**Background**

Grounds contractors mow road banks, dam faces and the strips under solar panels, where a rider can roll over and a walking operator can slip. They want a remote-controlled tracked lawn mower with a 550 mm cut, run by one person who stands well clear. We expect to sell 300 a year.

**Goals**

- Mow slopes of 30 degrees, up, down and across, at 2.5 km/h or more.
- Set the cutting height from the handset, from 30 to 130 mm at least.
- Work six hours a day where there is no mains supply. The crew's van can carry fuel or spares.
- Stop travel and blades when the signal is lost or a stop button on the machine is pressed. The blades must stand still within 5 s.
- Let a dead machine be winched off the slope.

**Constraints**

- At most 1,350 mm long, 1,050 mm wide and 650 mm high, to suit the contractors' trailers and pass under panels.
- At most 220 kg, for a light trailer and its ramps.
- Blade tips no faster than 96 m/s. Nothing thrown by the blades may fly out level toward the rear, where the operator usually stands.
- Runs on the 150 x 72 x 35 rubber track (width, pitch, links) that our dealers stock for small dumpers.
- 24 V electrical system, to suit the dealers' chargers and test gear.
- Works in rain, dust, wet grass and loose stones.
- Works cost of 4,500 euros or less.

The maker is a small builder of farm and grounds machinery. It has fabrication, machining and paint shops, and regional suppliers of castings, forgings, mouldings, rubber, electronics and power units.

**Design reasoning**

**What a 30 degree bank asks**

I size the drive for 35 degrees, because ruts steepen a bank locally. At an estimated 185 kg, gravity pulls back with 185 x 9.81 x sin 35 = 1,040 N. With 200 N for track and ground drag, that is 1,240 N. The stock track on a nine-tooth sprocket has a pitch radius of 9 x 72 / 2π = 103 mm, so each side needs 64 N m. A turn on the slope adds roughly 20 N m.

**Where the energy comes from**

A battery machine is quiet and simple. At 3 kW average, six hours take 18 kWh. At 7 kg and 150 euros a kWh, that is 126 kg and 2,700 euros. Carried at once, this breaks the mass limit; swapped packs would still take more than half of the cost aim.

A petrol engine it is, and the question is how it reaches blades and tracks. With the engine fixed to the chassis, a blade belt must follow 100 mm of deck travel, about 18 degrees out of line over a 300 mm span. I put the engine on the deck instead, with its vertical shaft driving the blades directly. Travel is electric, so only four cables cross between frame and deck.

The 224 cc engine gives 4.5 kW at 3,000 rpm. A belt on 90 and 63 mm pulleys turns a 28 V, 1.6 kW generator at about 4,300 rpm. Two 12 V lead-acid batteries in series buffer it; they are heavy for their 20 Ah, but cheap.

**Fitting a 550 cut between the tracks**

Track centres of 790 mm leave 640 mm between the belts. The deck is 610 mm over its front bead, so 15 mm stays free each side, and the machine is 940 mm wide. Sprocket and idler are raised, which keeps the gearboxes off the ground and lets the track climb. Four rollers a side spread the load over 655 mm.

The electrical box stands across the rear, above and just ahead of the travel motors. Above the engine it would break the height limit, and ahead of it would lengthen the machine. The rear place moves the centre of mass back to about y 223, z 252 (estimated), while the last roller stands at y 525. The machine tips backward at atan(302/252) = 50 degrees.

**Travel drive**

Each 650 W motor gives 2.07 N m at 3,000 rpm. Through 36:1 at 92 percent that is 68 N m at 83 rpm, or 3.2 km/h; 130 N m is there for seconds. The gearbox, rated at 180 N m, carries the sprocket on its own output bearings, 50 mm outboard of its flange. A 6 N m spring brake on the motor could hold 6 x 36 = 216 N m at the sprocket, so the gearbox's 180 N m is the limit; standing on the slope asks 54 N m. A hand lever lifts it for winching.

In reverse the peak pull of 1,260 N runs round the idler, which then carries 2.5 kN on two 6204 bearings. That load sits 46 mm outboard of the track frame's mid-plane and bends the plate sideways by 115 N m. With 119 mm of height left at the idler slot, 8 mm S355 sees about 91 MPa of its 355 MPa yield. The track's pretension comes on top; it has to be set, and plate and axle bolt worked out with it, before release.

**Raising a deck with an engine on it**

The deck with engine and generator weighs about 560 N. A central lifting screw has no room, because the engine stands there. Four separate screws would need synchronising. I use two cranks a side, joined by a tie bar, so that each side is a parallelogram and the deck stays level. The 140 mm arms swing from 50 degrees below level to 9 above and cover 20 to 150 mm of cut.

The worst point is the top: 280 N on a 138 mm lever, against about 55 mm for the actuator, asks 700 N. Each self-locking actuator gives 1,500 N. At that force its lug, 88 mm above the side beam's axis, puts 132 N m into the 50 x 25 x 2.5 tube, about 34 MPa at a bush hole.

**Blades and what they throw**

Two blades swing on a flat carrier, so they yield to a stone. Their tips reach 274.5 mm and run at 314 x 0.2745 = 86 m/s. Each blade pulls with 0.36 kg x 0.197 m x 314² = 7.0 kN. An 18 mm pilot in the carrier takes this at about 43 MPa; the bolt only clamps.

A steel rim reaches 3 mm below the blades. It opens only astern, into a hood whose back wall leans 30 degrees and turns stones down. There is no clutch: a stop earths the ignition and cuts the solenoid that holds off the engine's 6 N m flywheel brake. The handset also has an engine stop that does only this and leaves travel alive on the batteries, so that the machine crosses paths and climbs ramps with its blades still.

**Processes that 300 a year can pay for**

A pressed deck or cast track frames need tools that this cost aim can't carry. So the deck is a flat laser-cut top with a rolled rim, and the chassis is sawn tube and laser-cut plate, welded and powder-coated. Most holes and slots come with the cut. So do sharp edges, which would cut hands and thin the powder coat; the long open ones that hands meet are brushed by hand to 0.3 mm. Bush seats are reamed. The idler hubs' bearing seats are finished after welding, so that weld distortion doesn't reach the bearings.

The rollers are the exception. There are eight per machine, 2,400 a year, and a solid steel one of 126 x 32 mm would weigh 3.1 kg. They are moulded in PA6-GF30 over a turned steel hub, which keeps the bearing fit out of the nylon.

Tracks, engine, generator, motors, gearboxes, actuators and controllers are bought, because none is worth developing at this volume.

**Cables to a moving deck**

The generator, starter and ignition leads and an earth strap each leave a fixed hold on the frame and run to a rubber-lined clip on the deck. Between the two hangs a free loop, with about 90 mm to spare at the lowest cut by estimate. The clips stand at 45 degrees, so the loops bow inboard, away from the cranks. The actuators' leads have in-line plugs.

On the control board, place and legend alone would let a brake lead into a lift socket, and that brake would then be freed whenever the deck is moved. So the five two-pole power plugs, for two brakes, two lifts and the contactor, have five codings, and each housing fits only its own socket.

**Building and servicing it**

The frame is welded and coated, then hung on trestles. Wheels, gearmotors and sprockets go on, and the track is levered over with the idler run back 35 mm. The deck comes up from below, followed by cranks, tie bars and actuators. Engine and generator are lowered in. Pulleys, belt and rotor go on from below; a jack screw reached from above sets the belt. The belt's cover is in two halves that come off past the fitted rotor. The box follows with its electronics fitted, then the batteries and the removable door, lid and end covers, and last the front guard and name plate.

**Check against the brief**

- Cut of 550 mm: met nominally; the tip circle is 549 mm.
- Slope of 30 degrees: torque is met (68 N m against 57 straight up 30 degrees and 64 up 35; turns draw on the 130 N m peak) and tipping is met on estimate, 47 degrees at the highest cut. Grip on wet grass and the engine's lubrication when tilted are to be tested.
- Speed: met by the drive's rating, 3.2 km/h; whether the blades keep up in thick grass on a climb is to be tested.
- Cutting height: met, 20 to 150 mm.
- Six hours without mains: to be tested. A steady 35 degree climb takes about 1.5 of the generator's 1.6 kW and leaves the blades little more than half the engine.
- Stopping: the circuit drops travel, lift and engine on signal loss or the stop button. The flywheel brake alone needs 0.06 x 314 / 6 = 3.1 s for the blades; to be tested.
- Winching: provided for by the brake levers and bumper, whose tube has yet to be worked out for the 1,240 N pull; to be tested.
- Size: met, 1,215 x 940 x 570 mm of 1,350 x 1,050 x 650.
- Mass: 185 kg by estimate; to be weighed.
- Tip speed: met at 3,000 rpm, 86 m/s of 96; the governor must keep the unloaded engine below 3,330 rpm.
- Thrown objects: the hood closes every level path astern; to be tested with stones.
- Track and 24 V: met; the wheels' path of about 2,518 mm suits the track's 35 x 72 = 2,520, and motors, starter and actuators are 24 V units.
- Rain and dust: lapped, sealed joints and floor drains; to be tested. The door's 20 louvres let dust in, so the control board must be coated.
- Wet grass and loose stones: gravel can pass between tail roller and sprocket; clogging is to be tested.
- Cost: not costed; parts and hours have to be priced before release. Laser-cut weldments, lead-acid batteries and bought drives serve it.

Some weak spots remain. The blades turn whenever the engine runs; how far 20 Ah carries the machine with the engine stopped has to be tested. The two actuators have no position sensors and are squared only at their limit switches; if they drift apart in between, they need position feedback. The rear cranks pass the actuator posts with 1.8 mm to spare, which the welding jig must secure. The long edges of the belt's cover, the battery fence and the battery clamp are still sharp in the model; they must be brushed too, because hands meet them at each change of belt or battery.

design.py (build123d, millimetres) builds the pieces and their assembly, and ends with product, the parts list, where each made piece names the folder of its shop programs. Part 1 of 4:

FILE: design.py
"""Remote-controlled tracked slope mower, 550 mm cut. +x is its left side, -y its front; the origin lies on the floor under the blade axis."""

from functools import cache
from math import acos, asin, atan2, copysign, cos, degrees, dist, pi, radians, sin, tan

from build123d import *


SIDES = (1, -1)  # left, right
BASE = (Align.CENTER, Align.CENTER, Align.MIN)
HANG = (Align.CENTER, Align.CENTER, Align.MAX)
CLEARANCE = {3: 3.4, 4: 4.5, 5: 5.5, 6: 6.6, 8: 9, 10: 11, 12: 13}  # holes for screws
EDGE_BREAK = 0.3  # brushed by hand on the open cut edges of long sheet pieces

# Track, 150 x 72 x 35 links
TRACK_X, TRACK_W, TRACK_PITCH, LINKS = 395, 150, 72, 35
TREAD_H, CARCASS, RAIL_H, RAIL_W = 16, 10, 14, 36
GUIDE_H, GUIDE_W, RIDGE, PAD, LINK_GROOVE = 32, 12, (9, 2), (30, 20, 6), 2.5
POCKET_W, POCKET_MOUTH, POCKET_FLOOR, POCKET_DEPTH = 16, 52, 28, 22  # between the forged links

# Wheels: places are (y, z)
IDLER, IDLER_R, IDLER_T, IDLER_W = (-266, 237), 95, 6, 80
SPROCKET, TEETH, SPROCKET_T = (633, 228), 9, 12  # tooth count
PITCH_R = TEETH * TRACK_PITCH / (2 * pi)
ROOT_R, TIP_R, TOOTH_ROOT, TOOTH_TIP = 84, 104, 34, 22  # the teeth reach the pitch line, between the steel links
ROLLER_R, TAIL_R, ROLLER_W, ROLLER_WALL, ROLLER_RIB, ROLLER_RIBS = 63, 50, 32, 4, 2.6, 12
RAIL_Z = TREAD_H + CARCASS + RAIL_H
TAIL = (525, RAIL_Z + TAIL_R)  # 20 clear of the sprocket's teeth, so that gravel passes
ROLLERS = [(y, RAIL_Z + ROLLER_R) for y in (-130, 68, 365)] + [TAIL]
BEARING_ID, BEARING_OD, BEARING_W, BEARING_GAP = 20, 47, 14, 16  # 6204-2RS
SEAT_END, SEAT_D = BEARING_GAP / 2 + BEARING_W, BEARING_OD - 0.015
ROLLER_HUB_D, COLLAR_D, COLLAR_W, COLLAR_ROOT = 54, 57, 5, 0.4  # steel hub in each roller
HUB_D, HUB_SPIGOT, HUB_MOUTH, HUB_WAIST = 64, 60, 48, 41  # idler hub
SLEEVE_D, SLEEVE_BORE, DUST_D, DUST_T, LONG_SLEEVE, SHORT_SLEEVE = 26, 12.2, 46, 3, 42, 36
SHAFT_D, KEY_W, KEY_H, KEYWAY_TO = 25, 8, 7, 15.8  # DIN 6885 key on a 25 mm shaft
SPROCKET_HUB_D, SPROCKET_SPIGOT, SPROCKET_HUB_L = 52, 44, 44
WASHER_D, WASHER_T = 44, 6  # thick enough to span a 25 mm bore under an M12 bolt's 35 kN
LEAD_IN, SLEEVE_SEAT = 0.5, SEAT_END + 0.1  # the sleeves butt, so that the axle bolt doesn't squeeze the bearings

# Track frames
FRAME_T, PLATE_T, PLATE_BEND, PLATE_TOP, PLATE_BOTTOM, PLATE_FLANGE = 8, 4, 5, 192, 78, 28
FRAME_WAIST, FRAME_WEB, FRAME_OUT = 200, 240, TRACK_X - LONG_SLEEVE
FRAME_IN = FRAME_OUT - FRAME_T
PLATE_OUT = TRACK_X + SHORT_SLEEVE + PLATE_T
IDLER_TRAVEL = (-15, 35)  # ahead to tension the track, astern to get it over the wheels
TENSION_BLOCK, TENSION_Y, SLIDER, TENSION_T = 28, -180, (50, 36), 20
TENSION_X = FRAME_IN - TENSION_BLOCK / 2

# Travel drive
RATIO, REDUCER_D, REDUCER_L, REDUCER_SPIGOT, REDUCER_PCD, OUTPUT_SHOULDER = 36, 120, 115, 70, 100, 12
MOTOR_D, MOTOR_L, MOTOR_FLANGE, MOTOR_FLANGE_T, MOTOR_BOLTS, MOTOR_SHAFT, BRAKE_D, BRAKE_L = 104, 140, 112, 10, 92, 19, 88, 42
MOTOR_X = FRAME_IN - REDUCER_L
BRAKE_SOCKET, RELEASE_LEVER = (-24, 8), 96

# Chassis
BEAM_X, BEAM_Z, BEAM_W, BEAM_H, WALL, BEAM_END = 258, 388, 25, 50, 2.5, 430
BEAM_TOP, BEAM_BOTTOM = BEAM_Z + BEAM_H / 2, BEAM_Z - BEAM_H / 2
SQUARE, TUBE_CORNER, LEAN = 30, 4, 20
POST_TOP, POST_L, OUTRIGGER_DOWN = (-252, 410), 154, 136
OUTRIGGER_L = FRAME_IN - BEAM_X - SQUARE / 2
REAR_POST_Y, CROSS_Y, CROSS_TOP = 392, (420, 535), 295  # cross tubes
STOP_Y, STOP_BOTTOM = 30, 259  # meets the deck only if a limit switch fails
EARTH, EARTH_BOSS_T, VENT_D = (203, 414), 10, 4
SPARE_HOLES = [(-134, -7), (-31, 0), (5, 0), (229, 0)]  # M6 holes (y, z from the beam's axis), blanked by screws that carry no load
POST_HOLE = 34  # the same in each front post, down from its top

# Bumper and guard
PIPE_D, PIPE_WALL, PIPE_BEND, NOTCH_BACK = 25, 2, 60, 5
BUMPER_Y, BUMPER_Z, BUMPER_CORNER, BUMPER_TIP, BUMPER_TILT = -445, 451, 317, (366, -290), 3
LOWER_Y, LOWER_Z, LOWER_CORNER = -330, 326, 165
STUB_X, STUB_Y, STUB_Z = BEAM_X + SQUARE / 2 + PIPE_D / 2, -244, (310, 398)  # each stub lies on its post's flank, with a seam ahead and one astern
HOOP_FOOT, HOOP_CORNER, HOOP_H = 170, 112, 102
STAY_H, STAY_WALL, STAY_DOWN = 20, 2, 16
SIGN_T, NAME_T, SIGN_SCREWS = 5, 2, [(-87, 22), (87, 22), (-46, 76), (46, 76)]
GUARD_R, GUARD_Y, GUARD_T, GUARD_Z, GUARD_SCREW_Z = 398, 60, 2, (197, 292), 271
GUARD_HALF, GUARD_CUT, GUARD_SCREWS = 30, 26, [9.5 * k for k in range(-2, 3)]  # degrees
GUARD_END = [(0, 0, 6), (0, 25, 10), (-47, 70, 50), (-56, GUARD_Z[1] - GUARD_Z[0], 4)]  # hollow end: along the arc from the tip, up, and corner radius
RAIL_T, RAIL_HIGH, RAIL_END, RAIL_BEND = 4, 24, -190, 6  # guard rail

# Lift
PIVOTS, CRANK_UP, CRANK_ARM, CRANK_DROOP = (-158, 148), 68, 140, 22  # long arm
ARM_Y, ARM_Z = CRANK_ARM * cos(radians(CRANK_DROOP)), -CRANK_ARM * sin(radians(CRANK_DROOP))
TIE_Z, TIE_OVER, FINGER_Y = BEAM_Z + CRANK_UP, 20, -58
PIN_D, BUSH_D, BUSH_FLANGE, BUSH_L, CRANK_T, LINK_T = 16, 20, 26, 34, 10, 5  # bushes
BUSH_TIGHT, PIN_PLAY, END_PLAY, JOURNAL_PLAY = 0.05, 0.1, 0.6, 0.3
PIN_L, PIN_HEAD_HOLE = BUSH_L + END_PLAY, 19
CRANK_OUT = BEAM_X - PIN_L / 2
CRANK_IN = CRANK_OUT - CRANK_T
LINK_X = BEAM_X + PIN_L / 2 + LINK_T / 2
CHEEK_T, SPACER_L, SPACER_D, SPACER_BORE, FORK_Y, BRIDGE = 4, 8, 18, 10.2, 20, (6, 116)
FORK_GAP, CRUSH_D, CRUSH_WALL, CRUSH_HOLE = SQUARE + 2 * SPACER_L, 14, 2.5, 14.25  # crush sleeve
ROD_Z, EYE_D, ACTUATOR_PIN = 510, 10, (276, 476)
ACTUATOR_POST_T, PIN_WASHER_T = 3, 2  # the rear crank rises past the inner post; two washers fill the pin's shoulder
HANGER_T, JOURNAL_D, JOURNAL_L, JOURNAL_FLANGE, FLANGE_T = 8, 16, 10, 24, 5
HANGER_X = CRANK_IN - JOURNAL_L / 2
CUT_LOW, CUT_NOW, CUT_HIGH = 20, 75, 150  # cutting height
CRANK_RANGE = [degrees(asin((ARM_Z + h - CUT_NOW) / CRANK_ARM)) + CRANK_DROOP for h in (CUT_LOW, CUT_HIGH)]
PIN_TO_PIN = [dist(ACTUATOR_PIN, (FORK_Y - CRANK_UP * sin(radians(a)), ROD_Z - CRANK_UP * (1 - cos(radians(a))))) for a in CRANK_RANGE]
ROD_RISE = ROD_Z - ACTUATOR_PIN[1]
STROKE = [(pins**2 - ROD_RISE**2) ** 0.5 - (ACTUATOR_PIN[0] - FORK_Y) for pins in PIN_TO_PIN]

# Deck
DECK_Z, DECK_R, DECK_T, ENGINE_PLATE_T, APRON = 179, 297, 3, 8, 420
RIM_BOTTOM, OUTLET_HALF = CUT_NOW - 3, 35  # the rim reaches below the blades, and opens astern into the hood
HOOD_Y, HOOD_SLANT, HOOD_L = 360, 30, 120  # the hood's back wall throws clippings and stones down
HOOD_HALF, HOOD_FRONT = (DECK_R - DECK_T) * sin(radians(OUTLET_HALF)), DECK_R * cos(radians(OUTLET_HALF))
BEAD_D, BEAD_LEG = 8, 40
UNDER_DECK, ENGINE_Z = DECK_Z - DECK_T, DECK_Z + ENGINE_PLATE_T
SKIRT_T, SKIRT_Z, SKIRT_HALF, SLIT_W, SLIT_TOP = 4, (60, 172), 89.5, 2, 142
BAND_T, BAND_H, SKIRT_SCREW_Z = 2, 26, 159
SKIRT_SCREWS = [15 * k for k in range(-5, 6)]  # degrees
SIDE_MIDDLE, SIDE_HALF, SIDE_SCREWS = 116.5, 26.5, (-18, 0, 18)  # degrees; the side skirts end at the hood
RIM_SCREWS = SKIRT_SCREWS + [s * SIDE_MIDDLE + a for s in SIDES for a in SIDE_SCREWS]
ENGINE_BOLTS = [(101.5 * sin(radians(a)), -101.5 * cos(radians(a))) for a in (0, 120, 240)]  # 203 mm circle
ENGINE_SHAFT_L, GENERATOR_Y, GENERATOR_TRAVEL, GENERATOR_SHAFT = 80, 215, 15, 17
GENERATOR_SCREWS, GENERATOR_WINDOW = [(x, y) for x in (-35, 35) for y in (-35, 35)], (90, 116)
SLIDE_T, SLIDE_BEND, SLIDE_HALF, SLIDE_Y, TONGUE_W, TONGUE_Y = 6, 8, 84, (140, 322), 40, 338  # the generator's slide
SLIDE_BOLT_X, SLIDE_BOLT_Y, GENERATOR_Z = 70, (270, 296), ENGINE_Z + SLIDE_T
SLIDE_BOLTS = [(s * SLIDE_BOLT_X, y) for s in SIDES for y in SLIDE_BOLT_Y]
JACK_Y, JACK_Z, JACK_TOP, LUG_T = TONGUE_Y + GENERATOR_TRAVEL + 1, 212, 226, 8
BELT_Z, PULLEY_W, PULLEY_TOP, PULLEY_R = 156, 16, 174, (45, 31.5)  # SPZ datum radii
RECESS_D, RECESS_Z = 34, 158  # room for the washer, the nut and its socket in the generator's pulley
COVER_T, COVER_HALF, COVER_FLANGE, COVER_DEPTH, COVER_Y, COVER_GAP = 2, 53, 78, 38, (-62, 270), 0.5
COVER_SCREWS = [(x, y) for y in (-48, 60, 200) for x in (-68, 68)]
LEAD_D, STRAP_D = 9, 6  # the leads and the earth strap from the frame to the deck
CLIPS = {"generator": (-198, 340, LEAD_D), "starter": (198, 340, LEAD_D), "ignition": (135, 330, LEAD_D), "earth": (160, 280, STRAP_D)}  # x, y and bore of their clips
CLIP_SKEW = 45  # each lead runs through its clip ahead and outward, so that its loop bows inboard, away from the cranks
CLIP_W, CLIP_WALL, CLIP_BAND, CLIP_TAB_T, CLIP_REACH = 14, 2.5, 12, 1, 14  # rubber-lined P-clip; reach: from the bore's edge to the screw

# Rotor
BLADE_T, BLADE_W, BLADE_ROOT, BLADE_TIP, BLADE_PIVOT = 6, 60, 46, 143, 130
BLADE_DROP, BLADE_SLOPE, BLADE_KNEE, BLADE_BEND, BLADE_EDGE, BEVEL = 17, 22, 34, 15, 86, 32
BLADE_Z = CUT_NOW + BLADE_DROP
BLADE_BUSH_D, BLADE_BUSH_L, BLADE_BUSH_FLANGE, PILOT_D, PILOT_PLAY, PILOT_L = 24, 6.5, 44, 18, 0.04, 9.5
CARRIER_T, CARRIER_Z = 10, BLADE_Z + BLADE_BUSH_L
ROTOR_HUB_Z = CARRIER_Z + CARRIER_T
ROTOR_HUB_D, ROTOR_FLANGE_D, ROTOR_FLANGE_T, ROTOR_SPIGOT, ROTOR_SPIGOT_L, ROTOR_BOLTS = 45, 90, 12, 38, CARRIER_T + 0.5, 34
ROTOR_HUB_L = BELT_Z - PULLEY_W / 2 - ROTOR_HUB_Z

# Electrical box
BOX_HALF, BOX_FRONT, BOX_BACK, BOX_TOP, BOX_T, BOX_END_T = 302, 440, 616, 569, 2, 3
BOX_RIDGE, BOX_EAVE, LID_LIP, SILL, PANEL_BOTTOM = 530, 514, 549, 324, 438
LID_HALF, LID_BEND, PANEL_Y = BOX_HALF + 2 * BOX_END_T, 5, BOX_BACK + 2 * BOX_T  # the lid laps over the ends, the front wall and the door
LID_LINE = [(BOX_FRONT - BOX_T / 2, LID_LIP), (BOX_FRONT - BOX_T / 2, BOX_TOP - BOX_T / 2), (BOX_RIDGE, BOX_TOP - BOX_T / 2), (PANEL_Y - BOX_T / 2, BOX_EAVE), (PANEL_Y - BOX_T / 2, PANEL_BOTTOM)]
SEAL_W, SEAL_T, SEAL_GAP, SEAL_X = 6, 3, 2, BOX_HALF + 2  # sponge strip on the end plates' edges
GASKET_T, GASKET_GAP = 2, 1.6  # under the end covers
DOOR_Z, LOUVRE, LOUVRE_PITCH, LOUVRE_COUNT, LOUVRE_Z = (301, 461), (80, 12, 6), (96, 22), (4, 5), 379
LEDGE, LEDGE_Z = (360, 20, 4), 410
FLOOR_Z = CROSS_TOP + BOX_T
BRACKET_T, BRACKET_W, BRACKET_FRONT, BOX_BOLT_Z = 4, 82, 350, 384
BOX_BOLTS = [s * BEAM_X + x for s in SIDES for x in (30, -30)]
LID_SCREWS, LID_SCREW_Z = (486, 504), 549  # both stand low, clear of the tab's bend
TAB_W, TAB_FOOT, TAB_DOWN, TAB_BEND = 46, 26, 30, 6
HATCH, HATCH_SIZE, HATCH_WINDOW, HATCH_MARGIN, HATCH_CORNER = (532, 459), (120, 120), (76, 76), 11, 8
HATCH_SCREWS = [(HATCH[0] + u * (HATCH_SIZE[0] / 2 - HATCH_MARGIN), HATCH[1] + v * (HATCH_SIZE[1] / 2 - HATCH_MARGIN)) for u in SIDES for v in SIDES]
DOOR_SCREWS = [(x, z) for z in (312, 450) for x in (-270, 0, 270)]
LEAD_GLAND, LEAD_PLUG, CLAMP_BOLT_Z = (282, 531), (276, 350, 520), 490
PANEL_Z, PANEL_X, ANTENNA_X = 484, {"stop": 0, "reset": -60, "key": -120, "meter": 110, "charge": 170}, 230
CLINCH_HOLE = {5: 6.4, 6: 8.7}
BATTERY, BATTERY_X, BATTERY_Y, TERMINAL_X = (181, 77, 167), 91.5, 483, 64  # 12 V 20 Ah
BATTERY_TOP, BATTERY_ROOM = FLOOR_Z + BATTERY[2], 3
FENCE = (BATTERY_X + BATTERY[0] / 2 + BATTERY_ROOM + BOX_T / 2, BATTERY_Y + BATTERY[1] / 2 + BATTERY_ROOM + BOX_T / 2)
CLAMP_T, CLAMP_W, CLAMP_EDGE = 5, 240, 482  # 14 clear of the terminals
FUSE_X, FUSE_Y, FUSE_FOOT, FUSE_STUD = {"main": -80, "control": 0, "starter": 80}, 471, 3.5, 15
FUSE_SCREWS, FUSE_Z = (-29, 29), BATTERY_TOP + CLAMP_T
CONTROLLER_X, CONTROLLER_Y, CONTROLLER_SCREWS = 100, 574, (-78, 78)
CONTACTOR, CONTACTOR_SCREWS = (-250, 574), (-32, 32)
FLOOR_NUTS = [(s * CONTROLLER_X + x, CONTROLLER_Y) for s in SIDES for x in CONTROLLER_SCREWS] + [(CONTACTOR[0] + x, CONTACTOR[1]) for x in CONTACTOR_SCREWS]
MOTOR_GLAND, BRAKE_GLANDS = (262, 478), (597, 571)  # in the floor
DRAINS, DRAIN_D = [(s * (BOX_HALF - 8), y) for s in SIDES for y in (452, 594)], 8  # one in each corner, for any slope
ENGINE_GLANDS = {"earth": (200, 340), "starter": (200, 376), "ignition": (200, 412), "generator": (-200, 340)}  # in the front wall
BOARD, BOARD_SIZE, BOARD_T, STANDOFF_L = (246, 552), (104, 116), 1.6, 25
BOARD_HOLES = [(u * (BOARD_SIZE[0] / 2 - 5), v * (BOARD_SIZE[1] / 2 - 5)) for u in SIDES for v in SIDES]
BOARD_Z = CROSS_TOP + STANDOFF_L
BOARD_PLUGS = {"supply": (-35, -50), "stop": (-12, -50), "left lift": (18, -50), "right lift": (34, -50),
               "reset": (-36, 50), "contactor": (-22, 50), "left brake": (-8, 50), "right brake": (6, 50), "engine": (28, 50),
               "receiver": (-46, 36), "left drive": (-46, 23), "right drive": (-46, 10)}
RECEIVER = (150, 515)  # x, z


def polar(r, angle, centre=(0, 0)):
    return centre[0] + r * cos(radians(angle)), centre[1] + r * sin(radians(angle))


def rounded(corners, close=False):
    """A wire through corners (u, v) or (u, v, radius)."""
    points, stops = [Vector(c[0], c[1]) for c in corners], []
    for k, (corner, p) in enumerate(zip(corners, points)):
        if len(corner) == 2:
            stops.append([p])
            continue
        a, b = (points[k - 1] - p).normalized(), (points[(k + 1) % len(points)] - p).normalized()
        half, r = acos(a.dot(b)) / 2, corner[2]
        stops.append([p + a * (r / tan(half)), p + (a + b).normalized() * (r / sin(half) - r), p + b * (r / tan(half))])
    edges = []
    for k, stop in enumerate(stops):
        if len(stop) == 3:
            edges.append(Edge.make_three_point_arc(*stop))
        if close or k < len(stops) - 1:
            edges.append(Edge.make_line(stop[-1], stops[(k + 1) % len(stops)][0]))
    return Wire(edges)


def outline(*corners):
    """A face with these corners, some of them rounded."""
    face = Face(rounded(corners, close=True))
    return face if face.normal_at().Z > 0 else -face


def beside(points, gap):
    """The corners of a line that runs so far to the left of this one."""
    ways = [(Vector(b) - Vector(a)).normalized() for a, b in zip(points, points[1:])]
    corners = [Vector(p) + Vector(-a.Y - b.Y, a.X + b.X) * (gap / (1 + a.dot(b))) for p, a, b in zip(points, ways[:1] + ways, ways + ways[-1:])]
    return [(q.X, q.Y) for q in corners]


def folded(points, t, r):
    """The section of sheet t thick, folded along this middle line with inside radius r."""
    ways = [(Vector(b) - Vector(a)).normalized() for a, b in zip(points, points[1:])]
    turns = [a.cross(b).Z for a, b in zip(ways[:1] + ways, ways + ways[-1:])]
    left, right = ([q if abs(turn) < 1e-9 else (*q, r if turn * hand > 0 else r + t) for q, turn in zip(beside(points, hand * t / 2), turns)] for hand in SIDES)
    return outline(*left, *right[::-1])


def tangents(circles):
    """The angle at which a band leaves each circle (u, v, r), going round them anticlockwise."""
    pairs = zip(circles, circles[1:] + circles[:1])
    return [degrees(atan2(b[1] - a[1], b[0] - a[0]) - acos((a[2] - b[2]) / dist(a[:2], b[:2]))) for a, b in pairs]


def around(*circles, grow=0):
    """The face inside a band that lies round the circles."""
    leave, edges = tangents(list(circles)), []
    for k, (u, v, r) in enumerate(circles):
        wrap, (nu, nv, nr) = (leave[k] - leave[k - 1]) % 360, circles[(k + 1) % len(circles)]
        edges.append(Edge.make_three_point_arc(*(polar(r + grow, leave[k - 1] + wrap * f, (u, v)) for f in (0, 0.5, 1))))
        edges.append(Edge.make_line(polar(r + grow, leave[k], (u, v)), polar(nr + grow, leave[k], (nu, nv))))
    return Face(Wire(edges))


def brushed(blank, t, free=lambda edge: True):
    """A piece of sheet t thick with both edges of its outline broken; free picks those that lie in no weld seam."""
    with BuildPart() as part:
        add(blank)
        skins = part.faces().filter_by(lambda face: 2 * face.area > t * sum(edge.length for edge in face.edges()))
        cuts = [edge for face in part.faces() - skins for edge in face.edges()]
        chamfer([edge for face in skins for edge in face.outer_wire().edges() if edge in cuts and free(edge)], EDGE_BREAK)
    return part.part


def tube_section(w, h, wall=WALL):
    with BuildSketch() as section:
        RectangleRounded(w, h, TUBE_CORNER)
        RectangleRounded(w - 2 * wall, h - 2 * wall, TUBE_CORNER - wall, mode=Mode.SUBTRACT)
    return section.sketch


def pipe_section():
    with BuildSketch() as section:
        Circle(PIPE_D / 2)
        Circle(PIPE_D / 2 - PIPE_WALL, mode=Mode.SUBTRACT)
    return section.sketch


def window(inner, outer, half, corner):
    """One window of a wheel, between two radii, half degrees to each side."""
    return outline((*polar(inner, -half * 0.55), corner / 2), (*polar(outer, -half), corner), (*polar(outer + 4, 0), 30), (*polar(outer, half), corner), (*polar(inner, half * 0.55), corner / 2))


def keyway():
    return outline((0, -KEY_W / 2), (KEYWAY_TO, -KEY_W / 2), (KEYWAY_TO, KEY_W / 2), (0, KEY_W / 2))


def radial(angle, r, z, y=0):
    """A plane that faces outward at this angle from straight ahead."""
    way = (sin(radians(angle)), -cos(radians(angle)), 0)
    return Plane((r * way[0], y + r * way[1], z), x_dir=(-way[1], way[0], 0), z_dir=way)


def on_post(down, ahead=0):
    """(y, z) on the front post, so far down from its top and so far ahead of its axis."""
    return polar(ahead, 180 + LEAN, polar(down, LEAN - 90, POST_TOP))


TRACK_WHEELS = [(*SPROCKET, PITCH_R - CARCASS / 2), (*IDLER, IDLER_R), (*ROLLERS[0], ROLLER_R + RAIL_H), (*TAIL, TAIL_R + RAIL_H)]
TOOTH_PHASE = tangents(TRACK_WHEELS)[-1]
BEAM_FRONT = POST_TOP[0] + (POST_TOP[1] - BEAM_Z) * tan(radians(LEAN)) + SQUARE / 2 / cos(radians(LEAN))
REAR_POST_L = (BEAM_BOTTOM - CROSS_TOP) / cos(radians(LEAN))
STAY_ROOT = on_post(STAY_DOWN, SQUARE / 2)
STAY_L = dist(STAY_ROOT, (BUMPER_Y, BUMPER_Z))
STAY_RISE = degrees(asin((BUMPER_Z - STAY_ROOT[1]) / STAY_L))
CLIP_SCREWS = [polar(d / 2 + CLIP_REACH, -90 - copysign(CLIP_SKEW, x), (x, y)) for x, y, d in CLIPS.values()]


def bow(tip, corner, y, back=0):
    """The corners of a tube that is straight in the middle and bent at both ends; it stops back short of its tips."""
    end = Vector(tip) + (Vector(corner, y) - Vector(tip)).normalized() * back
    return [(-end.X, end.Y), (-corner, y, PIPE_BEND), (corner, y, PIPE_BEND), (end.X, end.Y)]


UPPER_PATH = bow((BUMPER_TIP[0], BUMPER_TIP[1] - BUMPER_Y), BUMPER_CORNER, 0)
LOWER_PATH = bow((STUB_X, STUB_Y - LOWER_Y), LOWER_CORNER, 0, NOTCH_BACK)
HOOP_PATH = bow((HOOP_FOOT, 0), HOOP_CORNER, HOOP_H, NOTCH_BACK)
HOOD_PLANE = Plane((0, HOOD_Y, UNDER_DECK), x_dir=(1, 0, 0), z_dir=(0, *polar(-1, HOOD_SLANT)))  # the outside of its back wall; y runs up the wall


# ---- Track frames and chassis


def make_track_frame():
    with BuildPart() as part:
        with BuildSketch(Plane.YZ):
            add(outline((-312, 282, 44), (-312, 200, 30), (-285, 150, 20), (-195, 150, 12), (-168, 70, 20), (560, 70, 30), (706, 186, 40), (706, 300, 60), (386, 300, 8),
                        (386, 260, 8), (470, 245, 10), (470, FRAME_WAIST, 10), (290, FRAME_WAIST, 30), (240, FRAME_WEB, 30), (-90, FRAME_WEB, 12), (-105, FRAME_WAIST, 12),
                        (-160, FRAME_WAIST, 12), (-160, 310, 10), (-232, 310, 10), (-250, 282, 10)))
            with Locations((IDLER[0] + sum(IDLER_TRAVEL) / 2, IDLER[1])):
                SlotCenterToCenter(IDLER_TRAVEL[1] - IDLER_TRAVEL[0], CLEARANCE[12], mode=Mode.SUBTRACT)
            with Locations(*ROLLERS):
                Circle(CLEARANCE[12] / 2, mode=Mode.SUBTRACT)
            with Locations(SPROCKET):
                Circle(REDUCER_SPIGOT / 2 + 0.25, mode=Mode.SUBTRACT)
                with PolarLocations(REDUCER_PCD / 2, 4, 45):
                    Circle(CLEARANCE[8] / 2, mode=Mode.SUBTRACT)
        extrude(amount=FRAME_T / 2, both=True)
    return brushed(part.part, FRAME_T)


def left_plate_blank():
    """Its outer face lies on x = 0; the top is folded inward over the rollers."""
    front, back, knee = -142, 478, PLATE_TOP - PLATE_T - PLATE_BEND - 6
    with BuildPart() as part:
        with BuildSketch(Plane.YZ):
            add(outline((front, knee), (-162, PLATE_BOTTOM + 4, 5), (-80, PLATE_BOTTOM, 30), (-42, 108, 40), (4, 108, 40), (44, PLATE_BOTTOM, 30), (160, PLATE_BOTTOM, 30),
                        (205, 118, 45), (265, 118, 45), (320, PLATE_BOTTOM, 30), (440, PLATE_BOTTOM, 16), (back, 160, 20), (back, knee)))
            with Locations(*ROLLERS[:-1]):
                Circle(CLEARANCE[12] / 2, mode=Mode.SUBTRACT)
        extrude(amount=-PLATE_T)
        with BuildSketch(Plane.XZ.offset(-back)):
            add(folded([(-PLATE_T / 2, knee), (-PLATE_T / 2, PLATE_TOP - PLATE_T / 2), (-PLATE_FLANGE, PLATE_TOP - PLATE_T / 2)], PLATE_T, PLATE_BEND))
        extrude(amount=back - front)
    return part.part


def right_plate_blank():
    with BuildPart() as part:
        add(left_plate_blank())
        mirror(about=Plane.YZ, mode=Mode.REPLACE)
    return part.part


def make_left_track_plate():
    return brushed(left_plate_blank(), PLATE_T)


def make_right_track_plate():
    return brushed(right_plate_blank(), PLATE_T)


def make_tension_block():
    with BuildPart() as part:
        with BuildSketch(Plane.XZ):
            Rectangle(TENSION_BLOCK, 30)
            Circle(12 / 2, mode=Mode.SUBTRACT)  # M12
        extrude(amount=TENSION_T / 2, both=True)
    return part.part


def make_tension_slider():
    with BuildPart() as part:
        with BuildSketch(Plane.YZ):
            RectangleRounded(*SLIDER, 5)
            Circle(CLEARANCE[12] / 2, mode=Mode.SUBTRACT)
        extrude(amount=TENSION_T / 2, both=True)
    return part.part


def make_side_beam():
    """Along y; both walls are tapped, so that one piece serves left and right."""
    with BuildPart() as part:
        with BuildSketch(Plane.XZ.offset(-BEAM_END)):
            add(tube_section(BEAM_W, BEAM_H))
        extrude(amount=BEAM_END - BEAM_FRONT + BEAM_H)
        split(bisect_by=Plane((0, BEAM_FRONT, 0), z_dir=(0, *polar(1, LEAN))))
        with BuildSketch(Plane.YZ):
            with Locations(*[(y, 0) for y in PIVOTS]):
                Circle(BUSH_D / 2)
            with Locations(*SPARE_HOLES):
                Circle(6 / 2)
        extrude(amount=BEAM_W, both=True, mode=Mode.SUBTRACT)
    return part.part


def make_front_post():
    """Both side walls are tapped, so that one piece serves left and right."""
    with BuildPart() as part:
        extrude(tube_section(SQUARE, SQUARE), amount=-POST_L)
        with Locations((0, 0, -POST_HOLE)):
            Cylinder(6 / 2, 2 * SQUARE, rotation=(0, 90, 0), mode=Mode.SUBTRACT)  # M6
    return part.part


def make_outrigger():
    with BuildPart() as part:
        extrude(Plane.YZ * tube_section(SQUARE, SQUARE), amount=OUTRIGGER_L / 2, both=True)
    return part.part


def make_rear_post():
    with BuildPart() as part:
        extrude(tube_section(SQUARE, SQUARE), amount=REAR_POST_L + SQUARE, both=True)
        level = (0, sin(radians(LEAN)), cos(radians(LEAN)))
        split(bisect_by=Plane((0, 0, 0), z_dir=level), keep=Keep.BOTTOM)
        split(bisect_by=Plane((0, 0, -REAR_POST_L), z_dir=level))
    return part.part


def make_cross_tube():
    with BuildPart() as part:
        extrude(Plane.YZ * tube_section(BEAM_H, BEAM_W), amount=FRAME_IN, both=True)
        Cylinder(VENT_D / 2, BEAM_W, align=HANG, mode=Mode.SUBTRACT)
    return part.part


def make_earth_boss():
    with BuildPart() as part:
        Cylinder(12, EARTH_BOSS_T, align=BASE)
        Hole(8 / 2)  # M8
    return part.part


def make_deck_stop():
    with BuildPart() as part:
        extrude(tube_section(STAY_H, SQUARE, STAY_WALL), amount=BEAM_BOTTOM - STOP_BOTTOM)
    return part.part


def make_bumper_stay():
    """From the post at the origin toward -y; notched for the bumper."""
    with BuildPart() as part:
        with BuildSketch(Plane.XZ.offset(STAY_L - NOTCH_BACK)):
            add(tube_section(SQUARE, STAY_H, STAY_WALL))
        extrude(amount=-STAY_L - STAY_H)
        split(bisect_by=Plane((0, 0, 0), z_dir=(0, *polar(1, LEAN + STAY_RISE))), keep=Keep.BOTTOM)
        with Locations((0, -STAY_L, 0)):
            Cylinder(PIPE_D / 2, 2 * SQUARE, rotation=(0, 90, 0), mode=Mode.SUBTRACT)
    return part.part


def bent_pipe(corners):
    path = rounded(corners)
    with BuildPart() as part:
        with BuildSketch(Plane(path @ 0, x_dir=(0, 0, 1), z_dir=path % 0)):
            add(pipe_section())
        sweep(path=path)
    return part.part


def make_upper_bumper():
    return bent_pipe(UPPER_PATH)


def make_lower_bumper():
    with BuildPart() as part:
        add(bent_pipe(LOWER_PATH))
        with Locations(*[(s * STUB_X, STUB_Y - LOWER_Y) for s in SIDES]):
            Cylinder(PIPE_D / 2, 2 * PIPE_D, mode=Mode.SUBTRACT)
    return part.part


def make_hoop():
    with BuildPart() as part:
        add(bent_pipe(HOOP_PATH))
        Cylinder(PIPE_D / 2, 3 * HOOP_FOOT, rotation=(0, 90, 0), mode=Mode.SUBTRACT)
    return part.part


def make_bumper_stub():
    with BuildPart() as part:
        extrude(pipe_section(), amount=STUB_Z[1] - STUB_Z[0])
    return part.part


def sign_plate(t, hole):
    with BuildPart() as part:
        with BuildSketch(Plane.XZ):
            add(outline((-147, PIPE_D / 2), (147, PIPE_D / 2), (103, 85, 40), (-103, 85, 40)))
            with Locations(*SIGN_SCREWS):
                Circle(hole / 2, mode=Mode.SUBTRACT)
        extrude(amount=t)
    return brushed(part.part, t, free=lambda edge: edge.center().Z > PIPE_D / 2 + 1)


def make_hoop_plate():
    return sign_plate(SIGN_T, 5)


def make_name_plate():
    return sign_plate(NAME_T, CLEARANCE[5])


def rail_corner():
    """Angle from straight ahead at which the guard rail turns back along the post, and the middle of that bend."""
    x = BEAM_X - SQUARE / 2 - RAIL_T - RAIL_BEND
    angle = degrees(asin(x / (GUARD_R - RAIL_T - RAIL_BEND)))
    return angle, polar(GUARD_R - RAIL_T - RAIL_BEND, angle - 90)


def make_guard_rail():
    angle, (x, y) = rail_corner()
    r = RAIL_BEND + RAIL_T / 2
    with BuildPart() as part:
        with BuildSketch():
            with BuildLine():
                CenterArc((0, 0), GUARD_R - RAIL_T / 2, -90 - angle, 2 * angle)
                CenterArc((x, y), r, angle - 90, 90 - angle)
                CenterArc((-x, y), r, 180, 90 - angle)
                for s in SIDES:
                    Line((s * (x + r), y), (s * (x + r), RAIL_END - GUARD_Y))
            trace(line_width=RAIL_T)
        extrude(amount=RAIL_HIGH / 2, both=True)
        with Locations(*[radial(a, GUARD_R, 0) for a in GUARD_SCREWS]):
            Cylinder(CLEARANCE[6] / 2, 3 * RAIL_T, mode=Mode.SUBTRACT)
    return brushed(part.part, RAIL_T)


def rolled(r, t, z0, z1, half):
    """Sheet rolled to inside radius r, half degrees to each side of straight ahead."""
    with BuildPart() as part:
        with BuildSketch(Plane.XZ.rotated((0, 0, -90 - half))):
            Polygon((r, z0), (r + t, z0), (r + t, z1), (r, z1), align=None)
        revolve(revolution_arc=2 * half)
    return part.part


def make_front_guard():
    tip, high = (GUARD_R + GUARD_T / 2) * sin(radians(GUARD_HALF - GUARD_CUT)), GUARD_Z[1] - GUARD_Z[0]
    with BuildPart() as part:
        add(rolled(GUARD_R, GUARD_T, *GUARD_Z, GUARD_HALF + 1))
        for s in SIDES:
            with BuildSketch(radial(s * GUARD_CUT, GUARD_R, GUARD_Z[0])):
                Rectangle(3 * tip, 3 * high)
                add(outline((-s * 3 * tip, 0), *[(s * (tip + u), v, r) for u, v, r in GUARD_END], (-s * 3 * tip, high)), mode=Mode.SUBTRACT)
            extrude(amount=30, both=True, mode=Mode.SUBTRACT)
        with Locations(*[radial(a, GUARD_R, GUARD_SCREW_Z) for a in GUARD_SCREWS]):
            Cylinder(CLEARANCE[6] / 2, 4 * GUARD_T, mode=Mode.SUBTRACT)
    return brushed(part.part, GUARD_T)


def make_box_bracket():
    with BuildPart() as part:
        with BuildSketch(Plane.YZ):
            top, back = BEAM_TOP + BRACKET_T / 2, BOX_FRONT - BRACKET_T / 2
            add(folded([(BRACKET_FRONT, top), (back, top), (back, BOX_BOLT_Z - 16)], BRACKET_T, PLATE_BEND))
        extrude(amount=BRACKET_W / 2, both=True)
        with Locations(*[radial(0, 0, BOX_BOLT_Z, BOX_FRONT).shift_origin((x - BEAM_X, BOX_FRONT, BOX_BOLT_Z)) for x in BOX_BOLTS[:2]]):
            Cylinder(CLEARANCE[8] / 2, 3 * BRACKET_T, mode=Mode.SUBTRACT)
    return part.part


def make_actuator_post():
    y, z = ACTUATOR_PIN
    with BuildPart() as part:
        with BuildSketch(Plane.YZ):
            add(outline((y - 42, BEAM_Z + 8, 4), (y + 52, BEAM_Z + 8, 4), (y + 52, z - 34, 8), (y + 18, z - 26, 5), (y + 18, z + 14, 12), (y - 42, z + 14, 6)))
            with Locations(ACTUATOR_PIN):
                Circle(EYE_D / 2 + 0.15, mode=Mode.SUBTRACT)
        extrude(amount=ACTUATOR_POST_T / 2, both=True)
    return part.part


# ---- Wheels


def make_idler_disc():
    with BuildPart() as part:
        with BuildSketch():
            Circle(IDLER_R)
            Circle(HUB_SPIGOT / 2 + 0.15, mode=Mode.SUBTRACT)
            with PolarLocations(0, 6):
                add(window(40, 80, 24, 7), mode=Mode.SUBTRACT)
        extrude(amount=IDLER_T)
    return part.part


def make_idler_hub():
    end, step = IDLER_W / 2, IDLER_W / 2 - IDLER_T
    half = [(HUB_WAIST / 2, BEARING_GAP / 2), (SEAT_D / 2, BEARING_GAP / 2), (SEAT_D / 2, SEAT_END + 1), (HUB_MOUTH / 2, SEAT_END + 2), (HUB_MOUTH / 2, end - LEAD_IN),
            (HUB_MOUTH / 2 + LEAD_IN, end), (HUB_SPIGOT / 2 - LEAD_IN, end), (HUB_SPIGOT / 2, end - LEAD_IN), (HUB_SPIGOT / 2, step), (HUB_D / 2, step)]
    with BuildPart() as part:
        with BuildSketch(Plane.XZ):
            add(outline(*half, *[(r, -z) for r, z in half[::-1]]))
        revolve()
    return part.part


def make_sprocket():
    tooth = outline((ROOT_R - 4, -TOOTH_ROOT / 2), (TIP_R, -TOOTH_TIP / 2, 6), (TIP_R, TOOTH_TIP / 2, 6), (ROOT_R - 4, TOOTH_ROOT / 2))
    with BuildPart() as part:
        with BuildSketch(Plane.YZ):
            Circle(ROOT_R)
            with PolarLocations(0, TEETH):
                add(tooth)
                add(window(40, 70, 14, 5), mode=Mode.SUBTRACT)
            Circle(SPROCKET_SPIGOT / 2 + 0.15, mode=Mode.SUBTRACT)
        extrude(amount=SPROCKET_T / 2, both=True)
    return part.part


def make_sprocket_hub():
    """Its outer face lies on z = 0."""
    bore, spigot, body = SHAFT_D / 2, SPROCKET_SPIGOT / 2, SPROCKET_HUB_D / 2
    with BuildPart() as part:
        with BuildSketch(Plane.XZ):
            add(outline((bore, 0), (spigot - LEAD_IN, 0), (spigot, -LEAD_IN), (spigot, -SPROCKET_T), (body, -SPROCKET_T), (body, LEAD_IN - SPROCKET_HUB_L),
                        (body - LEAD_IN, -SPROCKET_HUB_L), (bore + LEAD_IN, -SPROCKET_HUB_L), (bore, LEAD_IN - SPROCKET_HUB_L)))
        revolve()
        extrude(keyway(), amount=-SPROCKET_HUB_L, mode=Mode.SUBTRACT)
    return part.part


def make_roller_hub():
    """Steel, so that the bearings' fit doesn't swell in wet grass; the knurled collar locks it in the moulding."""
    half = [(HUB_WAIST / 2, BEARING_GAP / 2), (SEAT_D / 2, BEARING_GAP / 2), (SEAT_D / 2, SEAT_END - LEAD_IN), (SEAT_D / 2 + LEAD_IN, SEAT_END), (ROLLER_HUB_D / 2 - LEAD_IN, SEAT_END),
            (ROLLER_HUB_D / 2, SEAT_END - LEAD_IN), (ROLLER_HUB_D / 2, COLLAR_W / 2, COLLAR_ROOT), (COLLAR_D / 2, COLLAR_W / 2)]
    with BuildPart() as part:
        with BuildSketch(Plane.XZ):
            add(outline(*half, *[(c[0], -c[1], *c[2:]) for c in half[::-1]]))
        revolve()
    return part.part


def road_wheel(radius):
    """Rim, web, boss and ribs, drafted 1 degree from the middle; it is moulded round the roller hub."""
    draft, web, rim, bore = tan(radians(1)), ROLLER_WALL / 2, ROLLER_W / 2, ROLLER_HUB_D / 2
    boss, inside = COLLAR_D / 2 + ROLLER_WALL - 1, radius - ROLLER_WALL
    half = [(COLLAR_D / 2, COLLAR_W / 2), (bore, COLLAR_W / 2, COLLAR_ROOT), (bore, rim), (boss - rim * draft, rim), (boss, web, 1), (inside, web, 1), (inside + rim * draft, rim), (radius - rim * draft, rim)]
    with BuildPart() as part:
        with BuildSketch(Plane.XZ):
            add(outline(*half, (radius, 0), *[(c[0], -c[1], *c[2:]) for c in half[::-1]]))
        revolve()
        with BuildSketch():
            with PolarLocations((boss + inside) / 2, ROLLER_RIBS):
                Rectangle(inside - boss + ROLLER_WALL, ROLLER_RIB)
        extrude(amount=rim - 2, both=True, taper=1)
    return part.part


def make_roller():
    return road_wheel(ROLLER_R)


def make_tail_roller():
    return road_wheel(TAIL_R)


def make_shaft_washer():
    with BuildPart() as part:
        Cylinder(WASHER_D / 2, WASHER_T, align=BASE)
        Hole(CLEARANCE[12] / 2)
    return part.part


def make_short_sleeve():
    """From the middle of the wheel outward: bearing seat, then a collar that bears on the inner ring."""
    bore, seat, collar = SLEEVE_BORE / 2, BEARING_ID / 2, SLEEVE_D / 2
    with BuildPart() as part:
        with BuildSketch(Plane.XZ):
            add(outline((bore, 0), (seat - LEAD_IN, 0), (seat, LEAD_IN), (seat, SLEEVE_SEAT), (collar, SLEEVE_SEAT), (collar, SHORT_SLEEVE), (bore, SHORT_SLEEVE)))
        revolve()
    return part.part


def make_long_sleeve():
    """The same with a flange, which closes the idler's hub."""
    bore, seat, collar, neck = SLEEVE_BORE / 2, BEARING_ID / 2, SLEEVE_D / 2, LONG_SLEEVE - DUST_T
    with BuildPart() as part:
        with BuildSketch(Plane.XZ):
            add(outline((bore, 0), (seat - LEAD_IN, 0), (seat, LEAD_IN), (seat, SLEEVE_SEAT), (collar, SLEEVE_SEAT), (collar, neck), (DUST_D / 2, neck), (DUST_D / 2, LONG_SLEEVE), (bore, LONG_SLEEVE)))
        revolve()
    return part.part


# ---- Lift


def make_bell_crank():
    """Pivot at the origin; all three holes are M10."""
    with BuildPart() as part:
        with BuildSketch(Plane.YZ):
            add(around((0, 0, 22), (0, CRANK_UP, 15)))
            add(around((0, 0, 22), (ARM_Y, ARM_Z, 15)))
            with Locations((0, 0), (0, CRANK_UP), (ARM_Y, ARM_Z)):
                Circle(10 / 2, mode=Mode.SUBTRACT)
        extrude(amount=CRANK_T / 2, both=True)
    return part.part


def make_crank_link():
    with BuildPart() as part:
        with BuildSketch(Plane.YZ):
            add(around((0, 0, 17), (0, CRANK_UP, 15)))
            with Locations((0, 0), (0, CRANK_UP)):
                Circle(10.5 / 2, mode=Mode.SUBTRACT)  # close clearance for M10
        extrude(amount=LINK_T / 2, both=True)
    return part.part


def make_tie_bar():
    with BuildPart() as part:
        with BuildSketch(Plane.XZ.offset(TIE_OVER - PIVOTS[0])):
            add(tube_section(SQUARE, SQUARE))
        extrude(amount=PIVOTS[0] - PIVOTS[1] - 2 * TIE_OVER)
        with BuildSketch(Plane.YZ):
            with Locations(*[(y, 0) for y in PIVOTS]):
                Circle(BUSH_D / 2)
            with Locations((FORK_Y, 0)):
                Circle(CRUSH_HOLE / 2)
        extrude(amount=SQUARE, both=True, mode=Mode.SUBTRACT)
    return part.part


def make_guide_finger():
    """Hangs from the tie bar beside the beam, and keeps the bar from being knocked inward."""
    with BuildPart() as part:
        with BuildSketch(Plane.YZ):
            add(outline((-22, 8, 3), (-22, -14, 3), (-12, -20, 6), (-12, -48, 6), (12, -48, 6), (12, -20, 6), (22, -14, 3), (22, 8, 3)))
        extrude(amount=CHEEK_T / 2, both=True)
    return part.part


def cheek(back, foot, holes):
    """One side of the fork, about the tie bar's axis; holes: (y, z, diameter)."""
    ear, top = ROD_Z - TIE_Z + 16, SQUARE / 2 + CHEEK_T + 4
    with BuildPart() as part:
        with BuildSketch(Plane.YZ):
            add(outline((FORK_Y - 18, ear, 14), *foot, (back, -SQUARE / 2, 8), (back, top, 10), (FORK_Y + 18, top, 6), (FORK_Y + 18, ear, 14)))
            for y, z, d in [(FORK_Y, 0, CLEARANCE[8]), *holes]:
                with Locations((y, z)):
                    Circle(d / 2, mode=Mode.SUBTRACT)
        extrude(amount=CHEEK_T / 2, both=True)
    return part.part


def make_outer_cheek():
    return cheek(PIVOTS[1] + TIE_OVER, [(FORK_Y - 18, -24, 14), (FORK_Y + 16, -24, 10), (FORK_Y + 24, -SQUARE / 2, 6)], [(FORK_Y, ROD_Z - TIE_Z, EYE_D + 0.3), (PIVOTS[1], 0, PIN_HEAD_HOLE)])


def make_inner_cheek():
    return cheek(BRIDGE[1], [(FORK_Y - 18, -SQUARE / 2, 12)], [(FORK_Y, ROD_Z - TIE_Z, 8.3)])


def make_fork_bridge():
    with BuildPart() as part:
        Box(FORK_GAP, BRIDGE[1] - BRIDGE[0], CHEEK_T, align=(Align.CENTER, Align.MIN, Align.MIN))
    return part.part


def make_spacer():
    with BuildPart() as part:
        Cylinder(SPACER_D / 2, SPACER_L, align=BASE)
        Hole(SPACER_BORE / 2)
    return part.part


def make_crush_sleeve():
    """Goes through both walls of the tie bar and is welded there; the fork bolt clamps the cheeks on its ends."""
    with BuildPart() as part:
        Cylinder(CRUSH_D / 2, FORK_GAP)
        Cylinder(CRUSH_D / 2 - CRUSH_WALL, FORK_GAP, mode=Mode.SUBTRACT)
    return part.part


def flanged_bush(tube):
    """Pressed through a tube so wide until its flange, at -z, meets the inboard wall; the flange takes the deck's side load."""
    bore, seat, end = PIN_D / 2, (BUSH_D + BUSH_TIGHT) / 2, BUSH_L / 2
    with BuildPart() as part:
        with BuildSketch(Plane.XZ):
            add(outline((bore, -end), (BUSH_FLANGE / 2, -end), (BUSH_FLANGE / 2, -tube / 2), (seat, -tube / 2), (seat, end - LEAD_IN), (seat - LEAD_IN, end), (bore + 0.3, end), (bore, end - 0.3)))
        revolve()
    return part.part


def make_pivot_bush():
    return flanged_bush(BEAM_W)


def make_tie_bush():
    return flanged_bush(SQUARE)


def make_pivot_sleeve():
    """The journal. An M10 screw clamps it between crank and link, which makes them one stiff fork."""
    with BuildPart() as part:
        Cylinder((PIN_D - PIN_PLAY) / 2, PIN_L)
        chamfer(part.edges().filter_by(GeomType.CIRCLE), 0.3)
        Cylinder(SPACER_BORE / 2, PIN_L, mode=Mode.SUBTRACT)
    return part.part


def make_hanger_bush():
    """A journal that a bolt clamps against the crank at z = 0; its flange keeps the hanger on."""
    bore, journal, flange = SPACER_BORE / 2, (JOURNAL_D - JOURNAL_PLAY) / 2, JOURNAL_FLANGE / 2
    with BuildPart() as part:
        with BuildSketch(Plane.XZ):
            add(outline((bore, 0), (journal - 0.3, 0), (journal, 0.3), (journal, JOURNAL_L), (flange, JOURNAL_L), (flange, JOURNAL_L + FLANGE_T), (bore, JOURNAL_L + FLANGE_T)))
        revolve()
    return part.part

# ---- Deck and rotor


def deck_plate(shape, t, cover_hole, slide_hole):
    with BuildPart() as part:
        with BuildSketch():
            add(shape)
            Circle(25, mode=Mode.SUBTRACT)
            with Locations(*ENGINE_BOLTS):
                Circle(CLEARANCE[8] / 2, mode=Mode.SUBTRACT)
            with Locations(*COVER_SCREWS):
                Circle(cover_hole / 2, mode=Mode.SUBTRACT)
            with Locations(*SLIDE_BOLTS):
                Circle(slide_hole / 2, mode=Mode.SUBTRACT)
            with Locations((0, GENERATOR_Y)):
                RectangleRounded(*GENERATOR_WINDOW, 6, mode=Mode.SUBTRACT)
        extrude(amount=t)
    return part.part


def deck_top_blank():
    """Round in front; behind, an apron keeps thrown grass off the motors and takes the clinch nuts of the leads' clips."""
    with BuildPart() as part:
        add(deck_plate(around((0, 0, DECK_R - 1), (DECK_R - 61, APRON - 60, 60), (61 - DECK_R, APRON - 60, 60)), DECK_T, CLEARANCE[6], CLEARANCE[8]))
        with Locations(*CLIP_SCREWS):
            Hole(CLINCH_HOLE[5] / 2)
    return part.part


def make_deck_top():
    return brushed(deck_top_blank(), DECK_T)


def make_engine_plate():
    """Tapped M6 for the covers and M8 for the generator's slide."""
    return deck_plate(around((0, 0, 122), (SLIDE_HALF - 18, JACK_Y - 20, 20), (18 - SLIDE_HALF, JACK_Y - 20, 20)), ENGINE_PLATE_T, 6, 8)


def make_generator_slide():
    """Carries the generator. The jack screw draws it astern by its tongue; four bolts, reached from above, then clamp it."""
    mid, tongue = SLIDE_T / 2, TONGUE_Y - SLIDE_T / 2
    with BuildPart() as part:
        with BuildSketch():
            with Locations((0, sum(SLIDE_Y) / 2)):
                RectangleRounded(2 * SLIDE_HALF, SLIDE_Y[1] - SLIDE_Y[0], 8)
            with Locations(*[(s * SLIDE_BOLT_X, sum(SLIDE_BOLT_Y) / 2) for s in SIDES]):
                SlotCenterToCenter(SLIDE_BOLT_Y[1] - SLIDE_BOLT_Y[0] + 2 * GENERATOR_TRAVEL, CLEARANCE[8], rotation=90, mode=Mode.SUBTRACT)
            with Locations((0, GENERATOR_Y)):
                Circle(14, mode=Mode.SUBTRACT)
                with Locations(*GENERATOR_SCREWS):
                    Circle(CLEARANCE[8] / 2, mode=Mode.SUBTRACT)
        extrude(amount=SLIDE_T)
        with BuildSketch(Plane.YZ):
            add(folded([(SLIDE_Y[1], mid), (tongue, mid), (tongue, JACK_TOP - ENGINE_Z)], SLIDE_T, SLIDE_BEND))
        extrude(amount=TONGUE_W / 2, both=True)
        with Locations(radial(0, 0, JACK_Z - ENGINE_Z, tongue)):
            Cylinder(8 / 2, 2 * SLIDE_T, mode=Mode.SUBTRACT)  # M8
    return part.part


def make_jack_lug():
    with BuildPart() as part:
        with BuildSketch(Plane.XZ):
            add(outline((-26, DECK_Z), (26, DECK_Z), (14, JACK_TOP, 8), (-14, JACK_TOP, 8)))
            with Locations((0, JACK_Z)):
                Circle(CLEARANCE[8] / 2, mode=Mode.SUBTRACT)
        extrude(amount=-LUG_T)
    return part.part


def make_deck_rim():
    """Rolled from one strip; open astern."""
    with BuildPart() as part:
        add(rolled(DECK_R - DECK_T, DECK_T, RIM_BOTTOM, UNDER_DECK, 180 - OUTLET_HALF))
        with Locations(*[radial(a, DECK_R, SKIRT_SCREW_Z) for a in RIM_SCREWS]):
            Cylinder(CLEARANCE[6] / 2, 3 * DECK_T, mode=Mode.SUBTRACT)
    return brushed(part.part, DECK_T, free=lambda edge: edge.geom_type == GeomType.CIRCLE)


def outlet_hood_blank():
    """A slanted back wall and two sides, open below; every straight line from a blade meets steel or the ground."""
    side, bend = HOOD_HALF + DECK_T / 2, 3 * DECK_T
    top, foot = (HOOD_PLANE.from_local_coords((0, v, bend)) for v in (0, -HOOD_L))
    with BuildPart() as part:
        with BuildSketch(Plane(HOOD_PLANE.origin, x_dir=(1, 0, 0), z_dir=-HOOD_PLANE.y_dir)):
            add(folded([(-side, bend), (-side, DECK_T / 2), (side, DECK_T / 2), (side, bend)], DECK_T, DECK_T))
        extrude(amount=HOOD_L)
        for s in SIDES:
            with BuildSketch(Plane.YZ.offset(s * side)):
                add(outline((top.Y, top.Z), (top.Y - bend, UNDER_DECK), (HOOD_FRONT, UNDER_DECK), (HOOD_FRONT, foot.Z), (foot.Y, foot.Z)))
            extrude(amount=DECK_T / 2, both=True)
    return part.part


def make_outlet_hood():
    return brushed(outlet_hood_blank(), DECK_T, free=lambda edge: edge.bounding_box().max.Z < (RIM_BOTTOM + UNDER_DECK) / 2)


def bead_path():
    r = DECK_R + BEAD_D / 2
    with BuildLine() as path:
        Line((-r, BEAD_LEG), (-r, 0))
        CenterArc((0, 0), r, 180, 180)
        Line((r, 0), (r, BEAD_LEG))
    return path.wire()


def make_deck_bead():
    """Round bar along the deck's front edge, above the skirt."""
    path = bead_path()
    with BuildPart() as part:
        with BuildSketch(Plane(path @ 0, z_dir=path % 0)):
            Circle(BEAD_D / 2)
        sweep(path=path)
    return part.part


def make_deck_hanger():
    (front, back), z = [y + ARM_Y for y in PIVOTS], BEAM_Z + ARM_Z
    with BuildPart() as part:
        with BuildSketch(Plane.YZ):
            posts = [corner for y in (back, front) for corner in ((y + 26, DECK_Z + 26, 20), (y + 19, z + 19, 17), (y - 19, z + 19, 17), (y - 26, DECK_Z + 26, 20))]
            add(outline((front - 70, DECK_Z + 12, 4), (front - 70, DECK_Z), (APRON - 30, DECK_Z), (APRON - 30, DECK_Z + 12, 4), *posts))
            with Locations((front, z), (back, z)):
                Circle(JOURNAL_D / 2, mode=Mode.SUBTRACT)
        extrude(amount=HANGER_T / 2, both=True)
    return brushed(part.part, HANGER_T, free=lambda edge: edge.center().Z > DECK_Z + 1)


def slit_skirt(half, screws):
    with BuildPart() as part:
        add(rolled(DECK_R, SKIRT_T, *SKIRT_Z, half))
        with Locations(*[radial(a, DECK_R, SKIRT_SCREW_Z) for a in screws]):
            Cylinder(CLEARANCE[6] / 2, 3 * SKIRT_T, mode=Mode.SUBTRACT)
        with Locations(*[radial(a, DECK_R, SLIT_TOP) for a in screws]):
            Box(SLIT_W, SLIT_TOP, 3 * SKIRT_T, align=(Align.CENTER, Align.MAX, Align.CENTER), mode=Mode.SUBTRACT)
    return part.part


def skirt_band(half, screws):
    with BuildPart() as part:
        add(rolled(DECK_R + SKIRT_T, BAND_T, SKIRT_Z[1] - BAND_H, SKIRT_Z[1], half))
        with Locations(*[radial(a, DECK_R + SKIRT_T, SKIRT_SCREW_Z) for a in screws]):
            Cylinder(CLEARANCE[6] / 2, 4 * BAND_T, mode=Mode.SUBTRACT)
    return brushed(part.part, BAND_T)


def make_skirt():
    return slit_skirt(SKIRT_HALF, SKIRT_SCREWS)


def make_side_skirt():
    return slit_skirt(SIDE_HALF, SIDE_SCREWS)


def make_clamp_band():
    return skirt_band(SKIRT_HALF, SKIRT_SCREWS)


def make_side_band():
    return skirt_band(SIDE_HALF, SIDE_SCREWS)


def cover_half(end):
    """A hat section from the blade hub to y = end, with a flap there against the clippings; its flanges lie under z = 0. Each half comes off with the rotor in place."""
    top, low, way = -COVER_T / 2, COVER_T / 2 - COVER_DEPTH, 1 if end > 0 else -1
    with BuildPart() as part:
        with BuildSketch(Plane.XZ.offset(-end)):
            add(folded([(-COVER_FLANGE, top), (-COVER_HALF, top), (-COVER_HALF, low), (COVER_HALF, low), (COVER_HALF, top), (COVER_FLANGE, top)], COVER_T, COVER_T))
        extrude(amount=end - way * COVER_GAP / 2)
        with BuildSketch(Plane.YZ):
            add(folded([(end, low), (end + way * 2 * COVER_T, low), (end + way * 2 * COVER_T, -1)], COVER_T, COVER_T))
        extrude(amount=COVER_HALF - 2 * COVER_T, both=True)
        Hole(ROTOR_HUB_D / 2 + 3)
        with Locations(*[(x, y) for x, y in COVER_SCREWS if y * way > 0]):
            Hole(CLEARANCE[6] / 2)
    return part.part


def make_pulley_cover():
    return cover_half(COVER_Y[0])


def make_belt_cover():
    return cover_half(COVER_Y[1])
